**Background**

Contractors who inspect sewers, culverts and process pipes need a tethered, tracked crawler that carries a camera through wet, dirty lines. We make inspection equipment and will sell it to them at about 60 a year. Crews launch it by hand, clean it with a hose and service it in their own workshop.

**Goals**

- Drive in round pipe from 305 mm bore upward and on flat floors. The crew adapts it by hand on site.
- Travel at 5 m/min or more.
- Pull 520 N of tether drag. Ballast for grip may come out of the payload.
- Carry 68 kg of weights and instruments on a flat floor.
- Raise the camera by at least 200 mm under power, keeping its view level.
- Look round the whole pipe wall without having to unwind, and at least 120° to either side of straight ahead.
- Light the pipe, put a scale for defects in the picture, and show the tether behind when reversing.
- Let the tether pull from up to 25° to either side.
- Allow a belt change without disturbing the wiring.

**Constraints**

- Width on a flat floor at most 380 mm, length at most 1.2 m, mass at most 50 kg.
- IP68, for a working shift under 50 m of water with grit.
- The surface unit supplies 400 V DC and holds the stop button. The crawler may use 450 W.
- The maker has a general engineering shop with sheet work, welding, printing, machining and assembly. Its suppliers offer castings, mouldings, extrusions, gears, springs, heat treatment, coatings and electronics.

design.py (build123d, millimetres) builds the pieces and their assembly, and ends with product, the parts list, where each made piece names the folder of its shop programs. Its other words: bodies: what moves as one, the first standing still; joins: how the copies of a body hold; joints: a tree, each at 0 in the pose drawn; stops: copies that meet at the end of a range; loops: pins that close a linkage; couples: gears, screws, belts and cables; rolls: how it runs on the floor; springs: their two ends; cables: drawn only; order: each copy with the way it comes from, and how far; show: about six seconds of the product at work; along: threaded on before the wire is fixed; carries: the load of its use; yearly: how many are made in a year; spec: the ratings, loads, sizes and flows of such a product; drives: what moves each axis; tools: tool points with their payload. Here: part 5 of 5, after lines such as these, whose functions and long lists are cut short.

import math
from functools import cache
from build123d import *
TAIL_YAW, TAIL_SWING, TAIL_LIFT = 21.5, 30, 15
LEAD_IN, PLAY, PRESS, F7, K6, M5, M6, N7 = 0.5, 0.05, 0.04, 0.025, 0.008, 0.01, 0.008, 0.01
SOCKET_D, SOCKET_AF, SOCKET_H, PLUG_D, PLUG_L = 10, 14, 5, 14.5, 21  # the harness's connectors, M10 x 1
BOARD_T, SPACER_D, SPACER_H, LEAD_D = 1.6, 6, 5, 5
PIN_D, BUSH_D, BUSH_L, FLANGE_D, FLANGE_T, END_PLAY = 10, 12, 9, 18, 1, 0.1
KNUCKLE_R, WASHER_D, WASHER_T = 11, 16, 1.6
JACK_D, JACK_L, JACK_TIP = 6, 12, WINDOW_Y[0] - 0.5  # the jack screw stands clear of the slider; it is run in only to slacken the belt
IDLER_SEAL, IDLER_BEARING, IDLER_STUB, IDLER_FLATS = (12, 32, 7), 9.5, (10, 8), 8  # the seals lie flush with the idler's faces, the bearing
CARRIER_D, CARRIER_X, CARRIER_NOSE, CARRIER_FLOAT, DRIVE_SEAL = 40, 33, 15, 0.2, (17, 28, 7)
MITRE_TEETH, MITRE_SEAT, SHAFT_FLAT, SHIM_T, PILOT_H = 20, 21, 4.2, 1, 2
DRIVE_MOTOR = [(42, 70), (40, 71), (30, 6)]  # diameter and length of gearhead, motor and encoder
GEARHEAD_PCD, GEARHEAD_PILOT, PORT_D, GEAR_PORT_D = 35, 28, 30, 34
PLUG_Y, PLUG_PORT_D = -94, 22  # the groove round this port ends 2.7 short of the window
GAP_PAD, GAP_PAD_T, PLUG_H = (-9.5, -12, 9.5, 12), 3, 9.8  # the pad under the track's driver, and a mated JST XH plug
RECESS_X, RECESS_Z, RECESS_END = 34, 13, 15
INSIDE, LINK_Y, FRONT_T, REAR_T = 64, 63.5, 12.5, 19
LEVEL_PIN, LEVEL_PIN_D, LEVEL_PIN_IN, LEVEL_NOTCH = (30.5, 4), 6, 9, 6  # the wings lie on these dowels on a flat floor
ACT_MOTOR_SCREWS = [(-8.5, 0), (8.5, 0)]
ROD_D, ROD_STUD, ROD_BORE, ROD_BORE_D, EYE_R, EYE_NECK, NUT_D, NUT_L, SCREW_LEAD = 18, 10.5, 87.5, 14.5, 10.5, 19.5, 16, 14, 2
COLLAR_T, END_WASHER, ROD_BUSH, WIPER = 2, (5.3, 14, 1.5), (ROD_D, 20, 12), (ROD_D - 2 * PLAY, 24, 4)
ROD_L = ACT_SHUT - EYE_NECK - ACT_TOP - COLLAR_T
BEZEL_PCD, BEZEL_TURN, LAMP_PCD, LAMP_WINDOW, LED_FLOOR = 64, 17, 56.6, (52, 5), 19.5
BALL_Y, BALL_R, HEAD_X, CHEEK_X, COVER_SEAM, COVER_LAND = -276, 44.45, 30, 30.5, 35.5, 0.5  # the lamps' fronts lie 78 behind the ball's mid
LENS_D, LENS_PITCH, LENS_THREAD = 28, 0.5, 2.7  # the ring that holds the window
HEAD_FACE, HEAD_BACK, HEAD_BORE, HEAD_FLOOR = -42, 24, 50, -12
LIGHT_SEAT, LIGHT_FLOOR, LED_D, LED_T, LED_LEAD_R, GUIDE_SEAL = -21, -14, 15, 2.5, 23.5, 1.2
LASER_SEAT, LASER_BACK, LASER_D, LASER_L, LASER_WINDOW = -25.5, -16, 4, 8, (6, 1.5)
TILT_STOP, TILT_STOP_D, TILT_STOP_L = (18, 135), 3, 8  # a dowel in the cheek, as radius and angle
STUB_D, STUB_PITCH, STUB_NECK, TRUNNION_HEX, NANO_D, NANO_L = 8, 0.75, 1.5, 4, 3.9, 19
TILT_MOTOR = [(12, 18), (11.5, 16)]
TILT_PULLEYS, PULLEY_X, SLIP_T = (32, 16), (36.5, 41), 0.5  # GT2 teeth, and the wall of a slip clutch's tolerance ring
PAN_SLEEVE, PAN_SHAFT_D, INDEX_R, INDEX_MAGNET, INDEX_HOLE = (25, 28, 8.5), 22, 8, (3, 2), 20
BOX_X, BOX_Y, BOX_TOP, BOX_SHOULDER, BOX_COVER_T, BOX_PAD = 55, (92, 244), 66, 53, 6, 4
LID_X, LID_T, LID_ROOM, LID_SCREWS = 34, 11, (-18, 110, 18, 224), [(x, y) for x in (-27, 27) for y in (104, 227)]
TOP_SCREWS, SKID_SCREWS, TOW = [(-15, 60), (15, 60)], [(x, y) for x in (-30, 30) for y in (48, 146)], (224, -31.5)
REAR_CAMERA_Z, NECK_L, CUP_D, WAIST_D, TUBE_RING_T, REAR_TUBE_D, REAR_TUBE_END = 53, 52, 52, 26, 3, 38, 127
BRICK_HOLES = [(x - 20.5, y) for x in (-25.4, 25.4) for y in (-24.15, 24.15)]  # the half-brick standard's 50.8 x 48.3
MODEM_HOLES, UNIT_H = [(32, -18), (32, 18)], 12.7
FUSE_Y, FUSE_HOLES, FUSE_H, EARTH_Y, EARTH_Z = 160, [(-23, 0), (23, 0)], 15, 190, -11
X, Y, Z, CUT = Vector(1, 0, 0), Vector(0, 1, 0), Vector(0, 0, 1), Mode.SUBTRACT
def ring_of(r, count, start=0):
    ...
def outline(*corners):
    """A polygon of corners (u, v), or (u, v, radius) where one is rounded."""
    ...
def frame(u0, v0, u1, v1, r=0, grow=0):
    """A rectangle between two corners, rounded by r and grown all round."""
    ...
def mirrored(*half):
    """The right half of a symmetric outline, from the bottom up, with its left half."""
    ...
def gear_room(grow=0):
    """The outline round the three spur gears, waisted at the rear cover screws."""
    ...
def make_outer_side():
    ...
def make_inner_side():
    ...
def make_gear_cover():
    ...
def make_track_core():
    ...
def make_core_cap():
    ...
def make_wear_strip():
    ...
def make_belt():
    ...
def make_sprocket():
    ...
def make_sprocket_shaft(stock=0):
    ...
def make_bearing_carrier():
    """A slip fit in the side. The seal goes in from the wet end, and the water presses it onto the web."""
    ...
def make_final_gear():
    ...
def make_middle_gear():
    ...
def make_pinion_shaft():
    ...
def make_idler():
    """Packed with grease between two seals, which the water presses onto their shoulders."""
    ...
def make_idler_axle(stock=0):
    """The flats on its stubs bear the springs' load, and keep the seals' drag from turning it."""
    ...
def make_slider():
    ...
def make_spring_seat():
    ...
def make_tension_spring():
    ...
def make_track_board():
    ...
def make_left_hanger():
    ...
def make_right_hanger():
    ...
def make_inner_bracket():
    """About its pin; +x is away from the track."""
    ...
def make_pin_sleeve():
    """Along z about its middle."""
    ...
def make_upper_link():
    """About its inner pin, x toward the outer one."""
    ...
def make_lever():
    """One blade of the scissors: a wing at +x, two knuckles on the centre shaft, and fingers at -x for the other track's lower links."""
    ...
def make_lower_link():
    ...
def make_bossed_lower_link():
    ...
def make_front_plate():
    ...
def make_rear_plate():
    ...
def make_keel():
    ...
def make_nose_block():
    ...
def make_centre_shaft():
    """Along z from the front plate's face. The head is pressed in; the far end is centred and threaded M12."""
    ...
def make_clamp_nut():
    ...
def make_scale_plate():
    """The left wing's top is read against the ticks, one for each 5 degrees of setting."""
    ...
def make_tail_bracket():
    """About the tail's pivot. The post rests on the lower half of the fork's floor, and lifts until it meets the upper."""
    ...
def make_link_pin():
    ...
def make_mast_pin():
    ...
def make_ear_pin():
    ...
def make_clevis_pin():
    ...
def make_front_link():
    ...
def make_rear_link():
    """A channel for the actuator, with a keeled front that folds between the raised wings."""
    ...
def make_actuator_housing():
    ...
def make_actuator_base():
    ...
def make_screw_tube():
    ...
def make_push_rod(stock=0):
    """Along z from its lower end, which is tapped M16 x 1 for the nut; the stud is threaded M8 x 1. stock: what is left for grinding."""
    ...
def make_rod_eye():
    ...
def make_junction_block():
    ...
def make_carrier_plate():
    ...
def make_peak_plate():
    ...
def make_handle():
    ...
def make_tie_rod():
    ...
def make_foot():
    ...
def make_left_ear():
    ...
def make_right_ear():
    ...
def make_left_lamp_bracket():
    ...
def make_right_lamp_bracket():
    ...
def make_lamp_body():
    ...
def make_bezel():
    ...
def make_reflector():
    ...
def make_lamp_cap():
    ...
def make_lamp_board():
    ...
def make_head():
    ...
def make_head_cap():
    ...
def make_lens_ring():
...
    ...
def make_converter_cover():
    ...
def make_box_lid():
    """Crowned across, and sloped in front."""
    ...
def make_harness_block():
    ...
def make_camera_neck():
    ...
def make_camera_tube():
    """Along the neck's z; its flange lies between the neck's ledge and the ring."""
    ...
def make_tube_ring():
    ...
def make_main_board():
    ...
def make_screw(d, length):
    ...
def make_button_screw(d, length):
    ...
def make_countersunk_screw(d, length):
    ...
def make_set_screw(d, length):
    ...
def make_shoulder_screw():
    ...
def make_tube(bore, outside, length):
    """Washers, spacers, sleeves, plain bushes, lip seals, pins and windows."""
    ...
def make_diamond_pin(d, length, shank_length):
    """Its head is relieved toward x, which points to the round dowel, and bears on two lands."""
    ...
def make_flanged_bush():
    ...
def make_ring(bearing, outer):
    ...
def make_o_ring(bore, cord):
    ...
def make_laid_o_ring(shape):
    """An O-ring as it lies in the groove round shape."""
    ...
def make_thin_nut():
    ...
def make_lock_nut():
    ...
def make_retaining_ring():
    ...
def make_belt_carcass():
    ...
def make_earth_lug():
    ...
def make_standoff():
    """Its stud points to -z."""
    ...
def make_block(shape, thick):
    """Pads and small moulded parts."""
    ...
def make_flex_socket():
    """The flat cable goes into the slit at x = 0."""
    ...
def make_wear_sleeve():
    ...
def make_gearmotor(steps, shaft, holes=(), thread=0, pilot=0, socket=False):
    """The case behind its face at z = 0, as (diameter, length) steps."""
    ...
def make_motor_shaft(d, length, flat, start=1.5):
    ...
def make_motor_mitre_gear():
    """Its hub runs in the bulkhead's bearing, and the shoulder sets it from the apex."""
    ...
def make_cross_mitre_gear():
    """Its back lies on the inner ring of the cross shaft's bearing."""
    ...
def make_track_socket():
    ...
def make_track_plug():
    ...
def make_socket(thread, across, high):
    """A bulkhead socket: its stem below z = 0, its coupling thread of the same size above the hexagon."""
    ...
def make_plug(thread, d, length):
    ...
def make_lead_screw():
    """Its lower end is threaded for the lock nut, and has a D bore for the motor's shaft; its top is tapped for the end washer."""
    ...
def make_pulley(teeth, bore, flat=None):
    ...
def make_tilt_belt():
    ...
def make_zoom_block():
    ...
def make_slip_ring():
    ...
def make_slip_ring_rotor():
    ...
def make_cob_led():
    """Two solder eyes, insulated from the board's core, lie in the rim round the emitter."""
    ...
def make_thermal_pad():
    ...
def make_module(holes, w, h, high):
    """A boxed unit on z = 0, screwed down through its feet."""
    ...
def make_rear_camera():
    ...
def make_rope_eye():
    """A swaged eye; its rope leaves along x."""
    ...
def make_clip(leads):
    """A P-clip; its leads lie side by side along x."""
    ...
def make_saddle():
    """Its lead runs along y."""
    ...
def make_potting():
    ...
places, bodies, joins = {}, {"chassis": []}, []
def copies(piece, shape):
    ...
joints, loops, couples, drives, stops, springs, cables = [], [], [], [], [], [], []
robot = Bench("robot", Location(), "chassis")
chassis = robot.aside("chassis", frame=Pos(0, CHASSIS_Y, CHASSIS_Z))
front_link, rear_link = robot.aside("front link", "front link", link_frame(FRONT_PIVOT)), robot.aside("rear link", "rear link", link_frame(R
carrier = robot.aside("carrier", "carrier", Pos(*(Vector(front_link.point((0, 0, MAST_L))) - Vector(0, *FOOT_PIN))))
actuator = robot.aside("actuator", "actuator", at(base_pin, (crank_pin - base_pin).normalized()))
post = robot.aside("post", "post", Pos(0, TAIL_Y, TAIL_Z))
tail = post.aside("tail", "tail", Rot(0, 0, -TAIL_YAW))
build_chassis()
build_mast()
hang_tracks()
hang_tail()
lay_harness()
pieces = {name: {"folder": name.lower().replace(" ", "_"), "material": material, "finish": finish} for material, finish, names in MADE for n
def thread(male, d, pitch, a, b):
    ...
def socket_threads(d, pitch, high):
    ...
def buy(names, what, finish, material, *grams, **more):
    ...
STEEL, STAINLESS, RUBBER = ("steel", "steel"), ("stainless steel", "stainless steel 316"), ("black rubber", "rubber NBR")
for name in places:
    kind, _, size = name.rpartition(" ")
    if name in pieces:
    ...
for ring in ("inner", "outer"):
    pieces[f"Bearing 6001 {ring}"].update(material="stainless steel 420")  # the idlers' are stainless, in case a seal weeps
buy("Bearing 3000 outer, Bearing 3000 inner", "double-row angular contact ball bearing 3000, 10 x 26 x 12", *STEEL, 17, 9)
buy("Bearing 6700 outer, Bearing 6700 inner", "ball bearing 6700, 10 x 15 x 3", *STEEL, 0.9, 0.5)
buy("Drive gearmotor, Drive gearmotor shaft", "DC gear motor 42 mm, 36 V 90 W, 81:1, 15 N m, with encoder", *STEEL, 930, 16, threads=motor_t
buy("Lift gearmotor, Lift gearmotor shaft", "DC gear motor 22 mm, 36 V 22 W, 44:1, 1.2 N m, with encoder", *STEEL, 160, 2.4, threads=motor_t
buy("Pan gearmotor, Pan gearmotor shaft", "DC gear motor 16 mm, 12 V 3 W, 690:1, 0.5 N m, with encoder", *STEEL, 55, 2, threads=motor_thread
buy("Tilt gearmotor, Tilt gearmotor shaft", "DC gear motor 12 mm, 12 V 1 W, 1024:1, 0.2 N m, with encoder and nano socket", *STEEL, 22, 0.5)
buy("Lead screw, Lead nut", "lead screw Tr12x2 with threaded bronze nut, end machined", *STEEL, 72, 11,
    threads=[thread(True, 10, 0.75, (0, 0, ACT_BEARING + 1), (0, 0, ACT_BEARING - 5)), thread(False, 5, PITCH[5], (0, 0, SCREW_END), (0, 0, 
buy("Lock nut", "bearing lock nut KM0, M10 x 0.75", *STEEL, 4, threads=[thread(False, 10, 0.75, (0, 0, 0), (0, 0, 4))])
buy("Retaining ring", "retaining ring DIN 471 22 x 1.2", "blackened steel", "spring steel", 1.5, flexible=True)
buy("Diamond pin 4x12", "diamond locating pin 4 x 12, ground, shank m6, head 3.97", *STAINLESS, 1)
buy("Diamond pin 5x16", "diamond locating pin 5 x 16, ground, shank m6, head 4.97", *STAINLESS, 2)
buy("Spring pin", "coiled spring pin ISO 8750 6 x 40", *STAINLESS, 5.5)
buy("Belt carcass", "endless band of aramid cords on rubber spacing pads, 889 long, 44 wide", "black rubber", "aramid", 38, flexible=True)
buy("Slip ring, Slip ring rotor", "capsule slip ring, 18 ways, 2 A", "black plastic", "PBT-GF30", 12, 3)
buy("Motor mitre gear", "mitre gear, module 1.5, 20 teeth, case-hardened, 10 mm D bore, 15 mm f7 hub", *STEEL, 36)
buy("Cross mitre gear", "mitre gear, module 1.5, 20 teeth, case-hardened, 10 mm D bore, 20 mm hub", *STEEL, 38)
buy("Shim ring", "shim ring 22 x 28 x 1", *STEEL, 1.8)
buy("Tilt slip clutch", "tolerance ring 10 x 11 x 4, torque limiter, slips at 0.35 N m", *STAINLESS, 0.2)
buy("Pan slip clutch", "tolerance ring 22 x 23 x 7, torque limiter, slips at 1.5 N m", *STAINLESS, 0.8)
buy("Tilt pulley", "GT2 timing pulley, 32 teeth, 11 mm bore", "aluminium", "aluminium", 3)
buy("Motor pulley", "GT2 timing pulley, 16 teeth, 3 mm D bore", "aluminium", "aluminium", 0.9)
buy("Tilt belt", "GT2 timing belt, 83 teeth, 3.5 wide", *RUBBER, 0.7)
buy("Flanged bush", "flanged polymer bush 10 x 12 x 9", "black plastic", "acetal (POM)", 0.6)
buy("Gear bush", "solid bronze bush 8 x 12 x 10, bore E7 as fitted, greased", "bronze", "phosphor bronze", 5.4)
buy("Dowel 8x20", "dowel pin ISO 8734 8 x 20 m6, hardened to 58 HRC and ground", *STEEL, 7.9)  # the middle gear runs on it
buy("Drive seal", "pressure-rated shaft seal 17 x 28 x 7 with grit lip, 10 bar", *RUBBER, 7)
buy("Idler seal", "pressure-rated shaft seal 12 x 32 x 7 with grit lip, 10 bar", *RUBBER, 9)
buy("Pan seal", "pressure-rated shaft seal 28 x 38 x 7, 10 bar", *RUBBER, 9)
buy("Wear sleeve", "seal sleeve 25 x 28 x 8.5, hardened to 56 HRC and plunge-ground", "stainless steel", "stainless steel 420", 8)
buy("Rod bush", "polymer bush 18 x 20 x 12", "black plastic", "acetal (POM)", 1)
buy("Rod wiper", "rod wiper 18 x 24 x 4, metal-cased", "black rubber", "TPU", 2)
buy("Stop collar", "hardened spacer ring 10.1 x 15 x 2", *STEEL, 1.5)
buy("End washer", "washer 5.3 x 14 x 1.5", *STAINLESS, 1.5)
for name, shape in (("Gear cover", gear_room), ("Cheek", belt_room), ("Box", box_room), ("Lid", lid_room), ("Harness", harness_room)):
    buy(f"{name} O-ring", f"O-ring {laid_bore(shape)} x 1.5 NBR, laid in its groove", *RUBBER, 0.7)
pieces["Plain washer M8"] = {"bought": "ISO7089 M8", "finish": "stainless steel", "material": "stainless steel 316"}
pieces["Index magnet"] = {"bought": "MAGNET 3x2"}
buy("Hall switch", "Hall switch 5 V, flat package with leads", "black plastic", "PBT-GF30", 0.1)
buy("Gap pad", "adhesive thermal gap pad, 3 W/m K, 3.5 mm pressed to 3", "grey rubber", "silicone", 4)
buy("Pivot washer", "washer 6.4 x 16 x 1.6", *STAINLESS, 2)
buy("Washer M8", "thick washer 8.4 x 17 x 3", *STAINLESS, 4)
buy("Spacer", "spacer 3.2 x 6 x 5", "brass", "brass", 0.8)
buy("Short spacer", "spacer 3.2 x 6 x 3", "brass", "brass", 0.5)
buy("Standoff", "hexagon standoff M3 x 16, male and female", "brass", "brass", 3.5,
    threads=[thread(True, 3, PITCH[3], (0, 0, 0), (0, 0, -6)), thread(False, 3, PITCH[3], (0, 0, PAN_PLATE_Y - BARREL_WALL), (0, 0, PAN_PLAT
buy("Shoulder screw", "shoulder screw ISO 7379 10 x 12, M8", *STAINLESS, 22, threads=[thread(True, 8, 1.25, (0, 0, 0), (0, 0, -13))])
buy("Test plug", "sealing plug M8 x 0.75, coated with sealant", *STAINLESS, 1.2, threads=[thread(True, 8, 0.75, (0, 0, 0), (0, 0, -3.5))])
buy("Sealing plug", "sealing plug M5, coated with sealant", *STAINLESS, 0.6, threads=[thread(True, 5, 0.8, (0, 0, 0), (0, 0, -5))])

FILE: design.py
buy("Socket", "miniature subsea bulkhead socket M10 x 1 with O-ring seal, 8 ways, keyed, 3 A", *STAINLESS, 15, threads=socket_threads(SOCKET_D, 1, SOCKET_H))
buy("Plug", "moulded miniature subsea plug, 8 ways, keyed, 3 A", *RUBBER, 9, threads=[thread(False, SOCKET_D, 1, (0, 0, 0), (0, 0, 6.5))])
buy("Lift socket", "long miniature subsea bulkhead socket M10 x 1 with O-ring seal, 8 ways, keyed, 3 A", *STAINLESS, 28, threads=socket_threads(SOCKET_D, 1, 16))
buy("Lift plug", "moulded miniature subsea plug with boot, 8 ways, keyed, 3 A", *RUBBER, 14, threads=[thread(False, SOCKET_D, 1, (0, 0, 0), (0, 0, 6.5))])
buy("Flex socket", "latching socket for flat cable, 13 ways at 0.3 mm, 0.2 A, with wire tails", "black plastic", "PPS-GF40", 0.2)
buy("Nano plug", "circular nano plug, 11 ways, keyed, 1 A", "black plastic", "PPS-GF40", 0.5)
buy("Tether socket", "subsea bulkhead socket M20 x 1.5 with O-ring seal, 600 V 5 A, keyed", *STAINLESS, 110, threads=socket_threads(20, 1.5, 12)[:1])
buy("Track socket", "low-profile subsea bulkhead socket with O-ring seal, 4 ways, 10 A", "#3a4245 rubber", "stainless steel 316", 45, threads=[thread(True, 10, 1.5, (-RECESS_X, PLUG_Y, 0), (-19.5, PLUG_Y, 0))])
buy("Track plug", "low-profile subsea plug, 4 ways, keyed, 10 A", "#3a4245 rubber", "rubber CR", 18)
buy("Zoom block", "camera block, 10x zoom, 12 V 3 W", "black plastic", "PC", 70)
buy("Rear camera", "board camera with LED ring, 12 V 2 W", "#8f9a35 plastic", "PC", 35)
buy("Camera window", "sapphire window 26 x 3", "clear", "glass", 6)
buy("Laser window", "glass window 6 x 1.5", "clear", "glass", 0.1)
buy("Lamp window", "toughened glass window 52 x 5", "clear", "glass", 26)
buy("COB LED", "COB LED 24 V 16 W on a round aluminium board with two solder eyes", "#e3d92c plastic", "aluminium", 6)
buy("Thermal pad", "adhesive thermal pad 0.3 mm", "grey rubber", "silicone", 0.6)
buy("Head LED", "LED 3 V 1 W on a round aluminium board", "#d9d6b8 plastic", "aluminium", 1.5)
buy("Line laser", "line laser module 4 x 8, 45 degree fan, 5 V 5 mW", "black plastic", "brass", 0.6)
buy("Converter", "isolated half-brick converter, 400 V to 36 V 450 W, with input filter", "black plastic", "aluminium", 110)
buy("Fuse holder", "two-pole fuse holder with fuses 6.3 x 32, 2 A 500 V DC", "black plastic", "PBT-GF30", 24)
buy("Earth lug", "toothed earth ring terminal M4", "brass", "brass", 1)
buy("Modem", "long-line video and data modem, 12 V 3 W", "aluminium", "aluminium", 45)
buy("Rope eye", "swaged eye terminal for 2 mm wire rope", *STAINLESS, 11)
buy("Cable clip", "nylon P-clip for two leads", "white plastic", "PA6", 0.9)
buy("Lead clip", "nylon P-clip for one lead", "black plastic", "PA6", 0.6)
buy("Lead saddle", "nylon saddle clamp for a 5 mm lead", "black plastic", "PA6", 0.9)
buy("Potting", "epoxy potting compound", "black plastic", "epoxy", 1.5)
buy("Warning sign", "self-adhesive polycarbonate warning triangle, caught hand, black on yellow, 46 wide", "#e8b81c plastic", "PC", 0.5)
pieces["Push rod"]["threads"] = [thread(True, 8, 1, (0, 0, ROD_L + 1.5), (0, 0, ROD_L + ROD_STUD)), thread(False, NUT_D, 1, (0, 0, 0), (0, 0, NUT_L + 1.5))]
pieces["Lead nut"]["threads"] = [thread(True, NUT_D, 1, (0, 0, 0), (0, 0, NUT_L))]
pieces["Rod eye"]["threads"] = [thread(False, 8, 1, (0, 0, -EYE_NECK), (0, 0, -BUSH_D / 2))]
pieces["Lens ring"]["threads"] = [thread(True, LENS_D, LENS_PITCH, (0, 0, 0), (0, 0, LENS_THREAD - 0.3))]
pieces["Head"]["threads"] = [thread(False, LENS_D, LENS_PITCH, (0, HEAD_FACE, 0), (0, HEAD_FACE + LENS_THREAD, 0)),
                             *[thread(False, STUB_D, STUB_PITCH, (s * (HEAD_X - STUB_NECK), 0, 0), (s * (HEAD_BORE / 2 - 1), 0, 0)) for s in (-1, 1)]]
for name in ("Lead trunnion", "Pulley trunnion"):
    pieces[name]["threads"] = [thread(True, STUB_D, STUB_PITCH, (0, 0, HEAD_BORE / 2 - 1), (0, 0, HEAD_X - STUB_NECK))]
pieces["Centre shaft"]["threads"] = [thread(True, 12, 1.75, (0, 0, FRONT_T + 2 * INSIDE + REAR_T - 2), (0, 0, FRONT_T + 2 * INSIDE + REAR_T + 30))]
pieces["Clamp nut"]["threads"] = [thread(False, 12, 1.75, (0, 0, 0), (0, 0, 38))]
pieces["Camera neck"]["threads"] = [thread(True, 16, 1.5, (0, 0, -14), (0, 0, -3))]
pieces["Box"]["threads"] = [thread(False, 16, 1.5, (0, BOX_Y[1], REAR_CAMERA_Z), (0, LID_ROOM[3], REAR_CAMERA_Z))]

if __name__ == "__main__":
    assembly = Compound(children=[
        *copies("Front plate", make_front_plate()),  # Front plate
        *copies("Centre shaft", make_centre_shaft()),  # Centre shaft
        *copies("Keel", make_keel()),  # Keel
        *copies("Nose block", make_nose_block()),  # Nose block
        *copies("Lever", make_lever()),  # Lever
        *copies("Lower link", make_lower_link()),  # Lower link
        *copies("Bossed lower link", make_bossed_lower_link()),  # Bossed lower link
        *copies("Rear plate", make_rear_plate()),  # Rear plate
        *copies("Tail bracket", make_tail_bracket()),  # Tail bracket
        *copies("Clamp nut", make_clamp_nut()),  # Clamp nut
        *copies("Front link", make_front_link()),  # Front link
        *copies("Mast pin", make_mast_pin()),  # Mast pin
        *copies("Rear link", make_rear_link()),  # Rear link
        *copies("Clevis pin", make_clevis_pin()),  # Clevis pin
        *copies("Scale plate", make_scale_plate()),  # Scale plate
        *copies("Carrier plate", make_carrier_plate()),  # Carrier plate
        *copies("Left ear", make_left_ear()),  # Left ear
        *copies("Right ear", make_right_ear()),  # Right ear
        *copies("Foot", make_foot()),  # Foot
        *copies("Left lamp bracket", make_left_lamp_bracket()),  # Left lamp bracket
        *copies("Tie rod", make_tie_rod()),  # Tie rod
        *copies("Right lamp bracket", make_right_lamp_bracket()),  # Right lamp bracket
        *copies("Handle", make_handle()),  # Handle
        *copies("Head", make_head()),  # Head
        *copies("Lens ring", make_lens_ring()),  # Lens ring
        *copies("Light guide", make_light_guide()),  # Light guide
        *copies("Laser port", make_laser_port()),  # Laser port
        *copies("Head cap", make_head_cap()),  # Head cap
        *copies("Fork", make_fork()),  # Fork
        *copies("Lead trunnion", make_lead_trunnion()),  # Lead trunnion
        *copies("Pulley trunnion", make_pulley_trunnion()),  # Pulley trunnion
        *copies("Cheek cover", make_cheek_cover()),  # Cheek cover
        *copies("Barrel", make_barrel()),  # Barrel
        *copies("Pan gear", make_pan_gear()),  # Pan gear
        *copies("Motor plate", make_motor_plate()),  # Motor plate
        *copies("Pan pinion", make_pan_pinion()),  # Pan pinion
        *copies("Barrel cap", make_barrel_cap()),  # Barrel cap
        *copies("Camera board", make_camera_board()),  # Camera board

        *copies("Peak plate", make_peak_plate()),  # Peak plate
        *copies("Lamp body", make_lamp_body()),  # Lamp body
        *copies("Reflector", make_reflector()),  # Reflector
        *copies("Bezel", make_bezel()),  # Bezel
        *copies("Lamp cap", make_lamp_cap()),  # Lamp cap
        *copies("Lamp board", make_lamp_board()),  # Lamp board
        *copies("Ear pin", make_ear_pin()),  # Ear pin
        *copies("Actuator housing", make_actuator_housing()),  # Actuator housing
        *copies("Actuator base", make_actuator_base()),  # Actuator base
        *copies("Push rod", make_push_rod()),  # Push rod
        *copies("Screw tube", make_screw_tube()),  # Screw tube
        *copies("Rod eye", make_rod_eye()),  # Rod eye
        *copies("Junction block", make_junction_block()),  # Junction block
        *copies("Upper link", make_upper_link()),  # Upper link
        *copies("Link pin", make_link_pin()),  # Link pin
        *copies("Track core", make_track_core()),  # Track core
        *copies("Core cap", make_core_cap()),  # Core cap
        *copies("Track board", make_track_board()),  # Track board
        *copies("Wear strip", make_wear_strip()),  # Wear strip
        *copies("Outer side", make_outer_side()),  # Outer side
        *copies("Bearing carrier", make_bearing_carrier()),  # Bearing carrier
        *copies("Slider", make_slider()),  # Slider
        *copies("Tension spring", make_tension_spring()),  # Tension spring
        *copies("Spring seat", make_spring_seat()),  # Spring seat
        *copies("Sprocket", make_sprocket()),  # Sprocket
        *copies("Sprocket shaft", make_sprocket_shaft()),  # Sprocket shaft
        *copies("Idler", make_idler()),  # Idler
        *copies("Idler axle", make_idler_axle()),  # Idler axle
        *copies("Belt", make_belt()),  # Belt
        *copies("Inner side", make_inner_side()),  # Inner side
        *copies("Pinion shaft", make_pinion_shaft()),  # Pinion shaft
        *copies("Middle gear", make_middle_gear()),  # Middle gear
        *copies("Final gear", make_final_gear()),  # Final gear
        *copies("Gear cover", make_gear_cover()),  # Gear cover
        *copies("Left hanger", make_left_hanger()),  # Left hanger
        *copies("Inner bracket", make_inner_bracket()),  # Inner bracket
        *copies("Right hanger", make_right_hanger()),  # Right hanger
        *copies("Post", make_post()),  # Post
        *copies("Box", make_box()),  # Box
        *copies("Camera neck", make_camera_neck()),  # Camera neck
        *copies("Camera tube", make_camera_tube()),  # Camera tube
        *copies("Harness block", make_harness_block()),  # Harness block
        *copies("Converter cover", make_converter_cover()),  # Converter cover
        *copies("Board cover", make_board_cover()),  # Board cover
        *copies("Main board", make_main_board()),  # Main board
        *copies("Box lid", make_box_lid()),  # Box lid
        *copies("Base plate", make_base_plate()),  # Base plate
        *copies("Skid", make_skid()),  # Skid
        *copies("Top plate", make_top_plate()),  # Top plate
        *copies("Tube ring", make_tube_ring()),  # Tube ring
        *copies("Pin sleeve", make_pin_sleeve()),  # Pin sleeve
        *copies("Bearing 3000 inner", make_ring("3000", outer=False)),  # Bearing 3000 inner
        *copies("Bearing 3000 outer", make_ring("3000", outer=True)),  # Bearing 3000 outer
        *copies("Bearing 6000 inner", make_ring("6000", outer=False)),  # Bearing 6000 inner
        *copies("Bearing 6000 outer", make_ring("6000", outer=True)),  # Bearing 6000 outer
        *copies("Bearing 6001 inner", make_ring("6001", outer=False)),  # Bearing 6001 inner
        *copies("Bearing 6001 outer", make_ring("6001", outer=True)),  # Bearing 6001 outer
        *copies("Bearing 6002 inner", make_ring("6002", outer=False)),  # Bearing 6002 inner
        *copies("Bearing 6002 outer", make_ring("6002", outer=True)),  # Bearing 6002 outer
        *copies("Bearing 6700 inner", make_ring("6700", outer=False)),  # Bearing 6700 inner
        *copies("Bearing 6700 outer", make_ring("6700", outer=True)),  # Bearing 6700 outer
        *copies("Bearing 6805 inner", make_ring("6805", outer=False)),  # Bearing 6805 inner
        *copies("Bearing 6805 outer", make_ring("6805", outer=True)),  # Bearing 6805 outer
        *copies("Bearing 6902 inner", make_ring("6902", outer=False)),  # Bearing 6902 inner
        *copies("Bearing 6902 outer", make_ring("6902", outer=True)),  # Bearing 6902 outer
        *copies("Bearing 698 inner", make_ring("698", outer=False)),  # Bearing 698 inner
        *copies("Bearing 698 outer", make_ring("698", outer=True)),  # Bearing 698 outer
        *copies("Belt carcass", make_belt_carcass()),  # Belt carcass
        *copies("Box O-ring", make_laid_o_ring(box_room)),  # Box O-ring
        *copies("Button screw M4x10", make_button_screw(4, 10)),  # Button screw M4x10
        *copies("Button screw M4x6", make_button_screw(4, 6)),  # Button screw M4x6
        *copies("Button screw M5x10", make_button_screw(5, 10)),  # Button screw M5x10
        *copies("Button screw M6x12", make_button_screw(6, 12)),  # Button screw M6x12
        *copies("Button screw M8x25", make_button_screw(8, 25)),  # Button screw M8x25
        *copies("COB LED", make_cob_led()),  # COB LED
        *copies("Cable clip", make_clip(2)),  # Cable clip
        *copies("Camera window", make_tube(0, 26, 3)),  # Camera window
        *copies("Cheek O-ring", make_laid_o_ring(belt_room)),  # Cheek O-ring
        *copies("Converter", make_module(BRICK_HOLES, 61, 57.9, UNIT_H)),  # Converter
        *copies("Countersunk screw M3x10", make_countersunk_screw(3, 10)),  # Countersunk screw M3x10
        *copies("Countersunk screw M3x8", make_countersunk_screw(3, 8)),  # Countersunk screw M3x8
        *copies("Cross mitre gear", make_cross_mitre_gear()),  # Cross mitre gear
        *copies("Diamond pin 4x12", make_diamond_pin(4, 12, 6.5)),  # Diamond pin 4x12
        *copies("Diamond pin 5x16", make_diamond_pin(5, 16, 6)),  # Diamond pin 5x16
        *copies("Dowel 3x8", make_tube(0, TILT_STOP_D, TILT_STOP_L)),  # Dowel 3x8
        *copies("Dowel 4x12", make_tube(0, 4, 12)),  # Dowel 4x12
        *copies("Dowel 5x16", make_tube(0, 5, 16)),  # Dowel 5x16
        *copies("Dowel 6x14", make_tube(0, LEVEL_PIN_D, 14)),  # Dowel 6x14
        *copies("Dowel 6x20", make_tube(0, 6, 20)),  # Dowel 6x20
        *copies("Dowel 8x20", make_tube(0, 8, 20)),  # Dowel 8x20
        *copies("Drive gearmotor", make_gearmotor(DRIVE_MOTOR, 10, ring_of(GEARHEAD_PCD / 2, 4, 45), 4, GEARHEAD_PILOT)),  # Drive gearmotor
        *copies("Drive gearmotor shaft", make_motor_shaft(10, 20, SHAFT_FLAT)),  # Drive gearmotor shaft
        *copies("Drive seal", make_tube(*DRIVE_SEAL)),  # Drive seal
        *copies("Earth lug", make_earth_lug()),  # Earth lug
        *copies("End washer", make_tube(*END_WASHER)),  # End washer
        *copies("Flanged bush", make_flanged_bush()),  # Flanged bush
        *copies("Flex socket", make_flex_socket()),  # Flex socket
        *copies("Fuse holder", make_module(FUSE_HOLES, 54, 26, FUSE_H)),  # Fuse holder
        *copies("Gap pad", make_block(frame(*GAP_PAD, 2), GAP_PAD_T)),  # Gap pad
        *copies("Gear bush", make_tube(8.04, 12 + PRESS / 2, 9.8)),  # Gear bush
        *copies("Gear cover O-ring", make_laid_o_ring(gear_room)),  # Gear cover O-ring
        *copies("Hall switch", make_block(frame(-2, -1.5, 2, 1.5), 1.5)),  # Hall switch
        *copies("Harness O-ring", make_laid_o_ring(harness_room)),  # Harness O-ring
        *copies("Head LED", make_tube(0, LED_D - 0.2, LED_T)),  # Head LED
        *copies("Idler seal", make_tube(*IDLER_SEAL)),  # Idler seal
        *copies("Index magnet", make_tube(0, *INDEX_MAGNET)),  # Index magnet
        *copies("Lamp window", make_tube(0, *LAMP_WINDOW)),  # Lamp window
        *copies("Laser window", make_tube(0, *LASER_WINDOW)),  # Laser window
        *copies("Lead clip", make_clip(1)),  # Lead clip
        *copies("Lead nut", make_tube(12.1, NUT_D, NUT_L)),  # Lead nut
        *copies("Lead saddle", make_saddle()),  # Lead saddle
        *copies("Lead screw", make_lead_screw()),  # Lead screw
        *copies("Lid O-ring", make_laid_o_ring(lid_room)),  # Lid O-ring
        *copies("Lift gearmotor", make_gearmotor([(22, 32), (21.5, 40)], 5, ACT_MOTOR_SCREWS, 2.5)),  # Lift gearmotor
        *copies("Lift gearmotor shaft", make_motor_shaft(5, 15, 2)),  # Lift gearmotor shaft
        *copies("Lift plug", make_plug(SOCKET_D, 15, 48)),  # Lift plug
        *copies("Lift socket", make_socket(SOCKET_D, 15, 16)),  # Lift socket
        *copies("Line laser", make_tube(0, LASER_D, LASER_L)),  # Line laser
        *copies("Lock nut", make_lock_nut()),  # Lock nut
        *copies("Modem", make_module(MODEM_HOLES, 40, 46, UNIT_H)),  # Modem
        *copies("Motor mitre gear", make_motor_mitre_gear()),  # Motor mitre gear
        *copies("Motor pulley", make_pulley(TILT_PULLEYS[1], 3.03, 1.12)),  # Motor pulley
        *copies("Nano plug", make_tube(0, NANO_D, NANO_L)),  # Nano plug
        *copies("O-ring 13.5x1", make_o_ring(13.5, 1)),  # O-ring 13.5x1
        *copies("O-ring 17.5x1.5", make_o_ring(17.5, 1.5)),  # O-ring 17.5x1.5
        *copies("O-ring 19x1.5", make_o_ring(19, 1.5)),  # O-ring 19x1.5
        *copies("O-ring 25x1.5", make_o_ring(25, 1.5)),  # O-ring 25x1.5
        *copies("O-ring 28x1.5", make_o_ring(28, 1.5)),  # O-ring 28x1.5
        *copies("O-ring 33x1.5", make_o_ring(33, 1.5)),  # O-ring 33x1.5
        *copies("O-ring 35.5x1.5", make_o_ring(35.5, 1.5)),  # O-ring 35.5x1.5
        *copies("O-ring 37.5x1.5", make_o_ring(37.5, 1.5)),  # O-ring 37.5x1.5
        *copies("O-ring 37x1.5", make_o_ring(37, 1.5)),  # O-ring 37x1.5
        *copies("O-ring 42.5x1.5", make_o_ring(42.5, 1.5)),  # O-ring 42.5x1.5
        *copies("O-ring 47.5x1.5", make_o_ring(47.5, 1.5)),  # O-ring 47.5x1.5
        *copies("O-ring 6.5x1", make_o_ring(6.5, 1)),  # O-ring 6.5x1
        *copies("O-ring 76.5x1.5", make_o_ring(76.5, 1.5)),  # O-ring 76.5x1.5
        *copies("O-ring 9.5x1", make_o_ring(9.5, 1)),  # O-ring 9.5x1
        *copies("O-ring 9x1.5", make_o_ring(9, 1.5)),  # O-ring 9x1.5
        *copies("Pan gearmotor", make_gearmotor([(16, 22), (15.5, 26)], 4, [(-6, 0), (6, 0)], 2, pilot=7)),  # Pan gearmotor
        *copies("Pan gearmotor shaft", make_motor_shaft(4, 16.5, 1.5)),  # Pan gearmotor shaft
        *copies("Pan seal", make_tube(28, 38, 7)),  # Pan seal
        *copies("Pan slip clutch", make_tube(PAN_SHAFT_D - PRESS / 2, PAN_SHAFT_D + 2 * SLIP_T + PRESS / 2, 7)),  # Pan slip clutch
        *copies("Pivot washer", make_tube(6.4, WASHER_D, WASHER_T)),  # Pivot washer
        *copies("Plain washer M8", make_tube(8.4, WASHER_D, WASHER_T)),  # Plain washer M8
        *copies("Plug", make_plug(SOCKET_D, PLUG_D, PLUG_L)),  # Plug
        *copies("Potting", make_potting()),  # Potting
        *copies("Rear camera", make_rear_camera()),  # Rear camera
        *copies("Red O-ring 19x2", make_o_ring(19, 2)),  # Red O-ring 19x2
        *copies("Red O-ring 41x3.5", make_o_ring(41, 3.5)),  # Red O-ring 41x3.5
        *copies("Retaining ring", make_retaining_ring()),  # Retaining ring
        *copies("Rod bush", make_tube(*ROD_BUSH)),  # Rod bush
        *copies("Rod wiper", make_tube(*WIPER)),  # Rod wiper
        *copies("Rope eye", make_rope_eye()),  # Rope eye
        *copies("Screw M2.5x12", make_screw(2.5, 12)),  # Screw M2.5x12
        *copies("Screw M2.5x6", make_screw(2.5, 6)),  # Screw M2.5x6
        *copies("Screw M2.5x8", make_screw(2.5, 8)),  # Screw M2.5x8
        *copies("Screw M2x5", make_screw(2, 5)),  # Screw M2x5
        *copies("Screw M2x6", make_screw(2, 6)),  # Screw M2x6
        *copies("Screw M3x10", make_screw(3, 10)),  # Screw M3x10
        *copies("Screw M3x12", make_screw(3, 12)),  # Screw M3x12
        *copies("Screw M3x20", make_screw(3, 20)),  # Screw M3x20
        *copies("Screw M3x35", make_screw(3, 35)),  # Screw M3x35
        *copies("Screw M3x5", make_screw(3, 5)),  # Screw M3x5
        *copies("Screw M3x8", make_screw(3, 8)),  # Screw M3x8
        *copies("Screw M4x10", make_screw(4, 10)),  # Screw M4x10
        *copies("Screw M4x16", make_screw(4, 16)),  # Screw M4x16
        *copies("Screw M4x20", make_screw(4, 20)),  # Screw M4x20
        *copies("Screw M4x30", make_screw(4, 30)),  # Screw M4x30
        *copies("Screw M4x45", make_screw(4, 45)),  # Screw M4x45
        *copies("Screw M4x6", make_screw(4, 6)),  # Screw M4x6
        *copies("Screw M4x8", make_screw(4, 8)),  # Screw M4x8
        *copies("Screw M5x16", make_screw(5, 16)),  # Screw M5x16
        *copies("Screw M5x25", make_screw(5, 25)),  # Screw M5x25
        *copies("Screw M5x30", make_screw(5, 30)),  # Screw M5x30
        *copies("Screw M5x45", make_screw(5, 45)),  # Screw M5x45
        *copies("Screw M6x14", make_screw(6, 14)),  # Screw M6x14
        *copies("Screw M6x22", make_screw(6, 22)),  # Screw M6x22
        *copies("Screw M6x25", make_screw(6, 25)),  # Screw M6x25
        *copies("Screw M6x35", make_screw(6, 35)),  # Screw M6x35
        *copies("Screw M8x18", make_screw(8, 18)),  # Screw M8x18
        *copies("Sealing plug", make_set_screw(5, 5)),  # Sealing plug
        *copies("Set screw M3x4", make_set_screw(3, 4)),  # Set screw M3x4
        *copies("Set screw M3x6", make_set_screw(3, 6)),  # Set screw M3x6
        *copies("Set screw M4x8", make_set_screw(4, 8)),  # Set screw M4x8
        *copies("Set screw M6x10", make_set_screw(6, 10)),  # Set screw M6x10
        *copies("Set screw M6x12", make_set_screw(JACK_D, JACK_L)),  # Set screw M6x12
        *copies("Shim ring", make_tube(22, GEARHEAD_PILOT - PLAY, SHIM_T)),  # Shim ring
        *copies("Short spacer", make_tube(3.2, SPACER_D, GAP_PAD_T)),  # Short spacer
        *copies("Shoulder screw", make_shoulder_screw()),  # Shoulder screw
        *copies("Slip ring", make_slip_ring()),  # Slip ring
        *copies("Slip ring rotor", make_slip_ring_rotor()),  # Slip ring rotor
        *copies("Socket", make_socket(SOCKET_D, SOCKET_AF, SOCKET_H)),  # Socket
        *copies("Spacer", make_tube(3.2, SPACER_D, SPACER_H)),  # Spacer
        *copies("Spring pin", make_tube(3.8, 6, 40)),  # Spring pin
        *copies("Standoff", make_standoff()),  # Standoff
        *copies("Stop collar", make_tube(10.1, 15, COLLAR_T)),  # Stop collar
        *copies("Test plug", make_set_screw(8, 3.5)),  # Test plug
        *copies("Tether socket", make_socket(20, 30, 12)),  # Tether socket
        *copies("Thermal pad", make_thermal_pad()),  # Thermal pad
        *copies("Thin nut M10", make_thin_nut()),  # Thin nut M10
        *copies("Tilt belt", make_tilt_belt()),  # Tilt belt
        *copies("Tilt gearmotor", make_gearmotor(TILT_MOTOR, 3, socket=True)),  # Tilt gearmotor
        *copies("Tilt gearmotor shaft", make_motor_shaft(3, 5.5, 1.1, 0.4)),  # Tilt gearmotor shaft
        *copies("Tilt pulley", make_pulley(TILT_PULLEYS[0], 10 + 2 * SLIP_T)),  # Tilt pulley
        *copies("Tilt slip clutch", make_tube(10 - PRESS / 2, 10 + 2 * SLIP_T + PRESS / 2, 4)),  # Tilt slip clutch
        *copies("Track plug", make_track_plug()),  # Track plug
        *copies("Track socket", make_track_socket()),  # Track socket
        *copies("Warning sign", make_block(outline(*mirrored((23, -20, 3), (0, 20, 3))), 0.5)),  # Warning sign
        *copies("Washer M8", make_tube(8.4, 17, 3)),  # Washer M8
        *copies("Wear sleeve", make_wear_sleeve()),  # Wear sleeve
        *copies("Zoom block", make_zoom_block()),  # Zoom block
    ])

product = {
    "name": "Tracked pipe inspection crawler",
    "yearly": 60,
    "pieces": pieces,
    "bodies": bodies,
    "joins": joins,
    "joints": joints,
    "loops": loops,
    "couples": couples,
    "stops": stops,
    "springs": springs,
    "drives": drives,
    "rolls": {"along": [0, -1, 0], "wheels": [["left drive", "Sprocket-1"], ["right drive", "Sprocket-2"]]},
    "tools": [{"on": "Head-1", "at": carrier.point((0, BALL_Y + HEAD_FACE, 0)), "payload_kg": 0}],
    "carries": [{"on": ["Upper link-1", "Upper link-2"], "newtons": 670}],  # 68 kg of weights and instruments
    # Rails. The supply, its fuse and the stop button stand at the surface; the button opens the 400 V and so stops every drive.
    #   400 V 1.2 A: tether socket, a 2 A fuse in each pole under the lid, converter. The data pair goes to the modem.
    #   Earth: the tether's core to its own screw in the box; from a second screw, a lead each to the lid and the converter cover
    #   36 V 12 A: converter to the main board. Five harness leads have a fuse there and carry the RS-485 pair; the sixth goes to the lift:
    #     each track, 2.7 A at most, on two contacts a pole: track board (DRV8871, cooled by the brass cap), drive motor and encoder
    #     lift, 1 A: DRV8871 and encoder input on the main board
    #     each lamp, 0.5 A: lamp board (HV9961), COB LED at 0.66 A
    #     camera, 0.5 A: camera board
    #   12 V 0.6 A, camera board, for the motors: pan (DRV8871, limited to 0.36 A) and, through the slip ring, tilt (DRV8871, 0.15 A)
    #   12 V 0.6 A, camera board, for the head: through the slip ring and three ways a pole of the flat cable, zoom block (0.25 A) and head LEDs (0.11 A)
    #   12 V 0.6 A, main board: rear camera and modem
    #   5 V, on each board: controller, RS-485, encoders, the pan's Hall switch, line lasers
    # After a start the encoders are zeroed at low duty: the pan on its Hall switch, the tilt on its stop dowel, the mast on the collar under its nut
    "cables": cables,
    "order": robot.steps,
    "show": [{"light": True, "move": {"mast": -40, "tail yaw": -TAIL_YAW}, "seconds": 1.2},
             {"move": {"roll": 300}, "seconds": 1.4, "steady": True},
             {"move": {"mast": 35, "tilt": 70}, "seconds": 1.4},
             {"move": {"pan": 360}, "seconds": 1.4},
             {"move": {"mast": 0, "tilt": 0, "roll": 400}, "seconds": 1}],
    "spec": {"grams": 45000, "size": [342, None, None], "volts": 400, "watts": 450, "ip": 68,
             "loads": [{"on": "Base plate-1", "newtons": 520, "way": tail.way(Y), "at": tail.point((0, *TOW))}]},
}
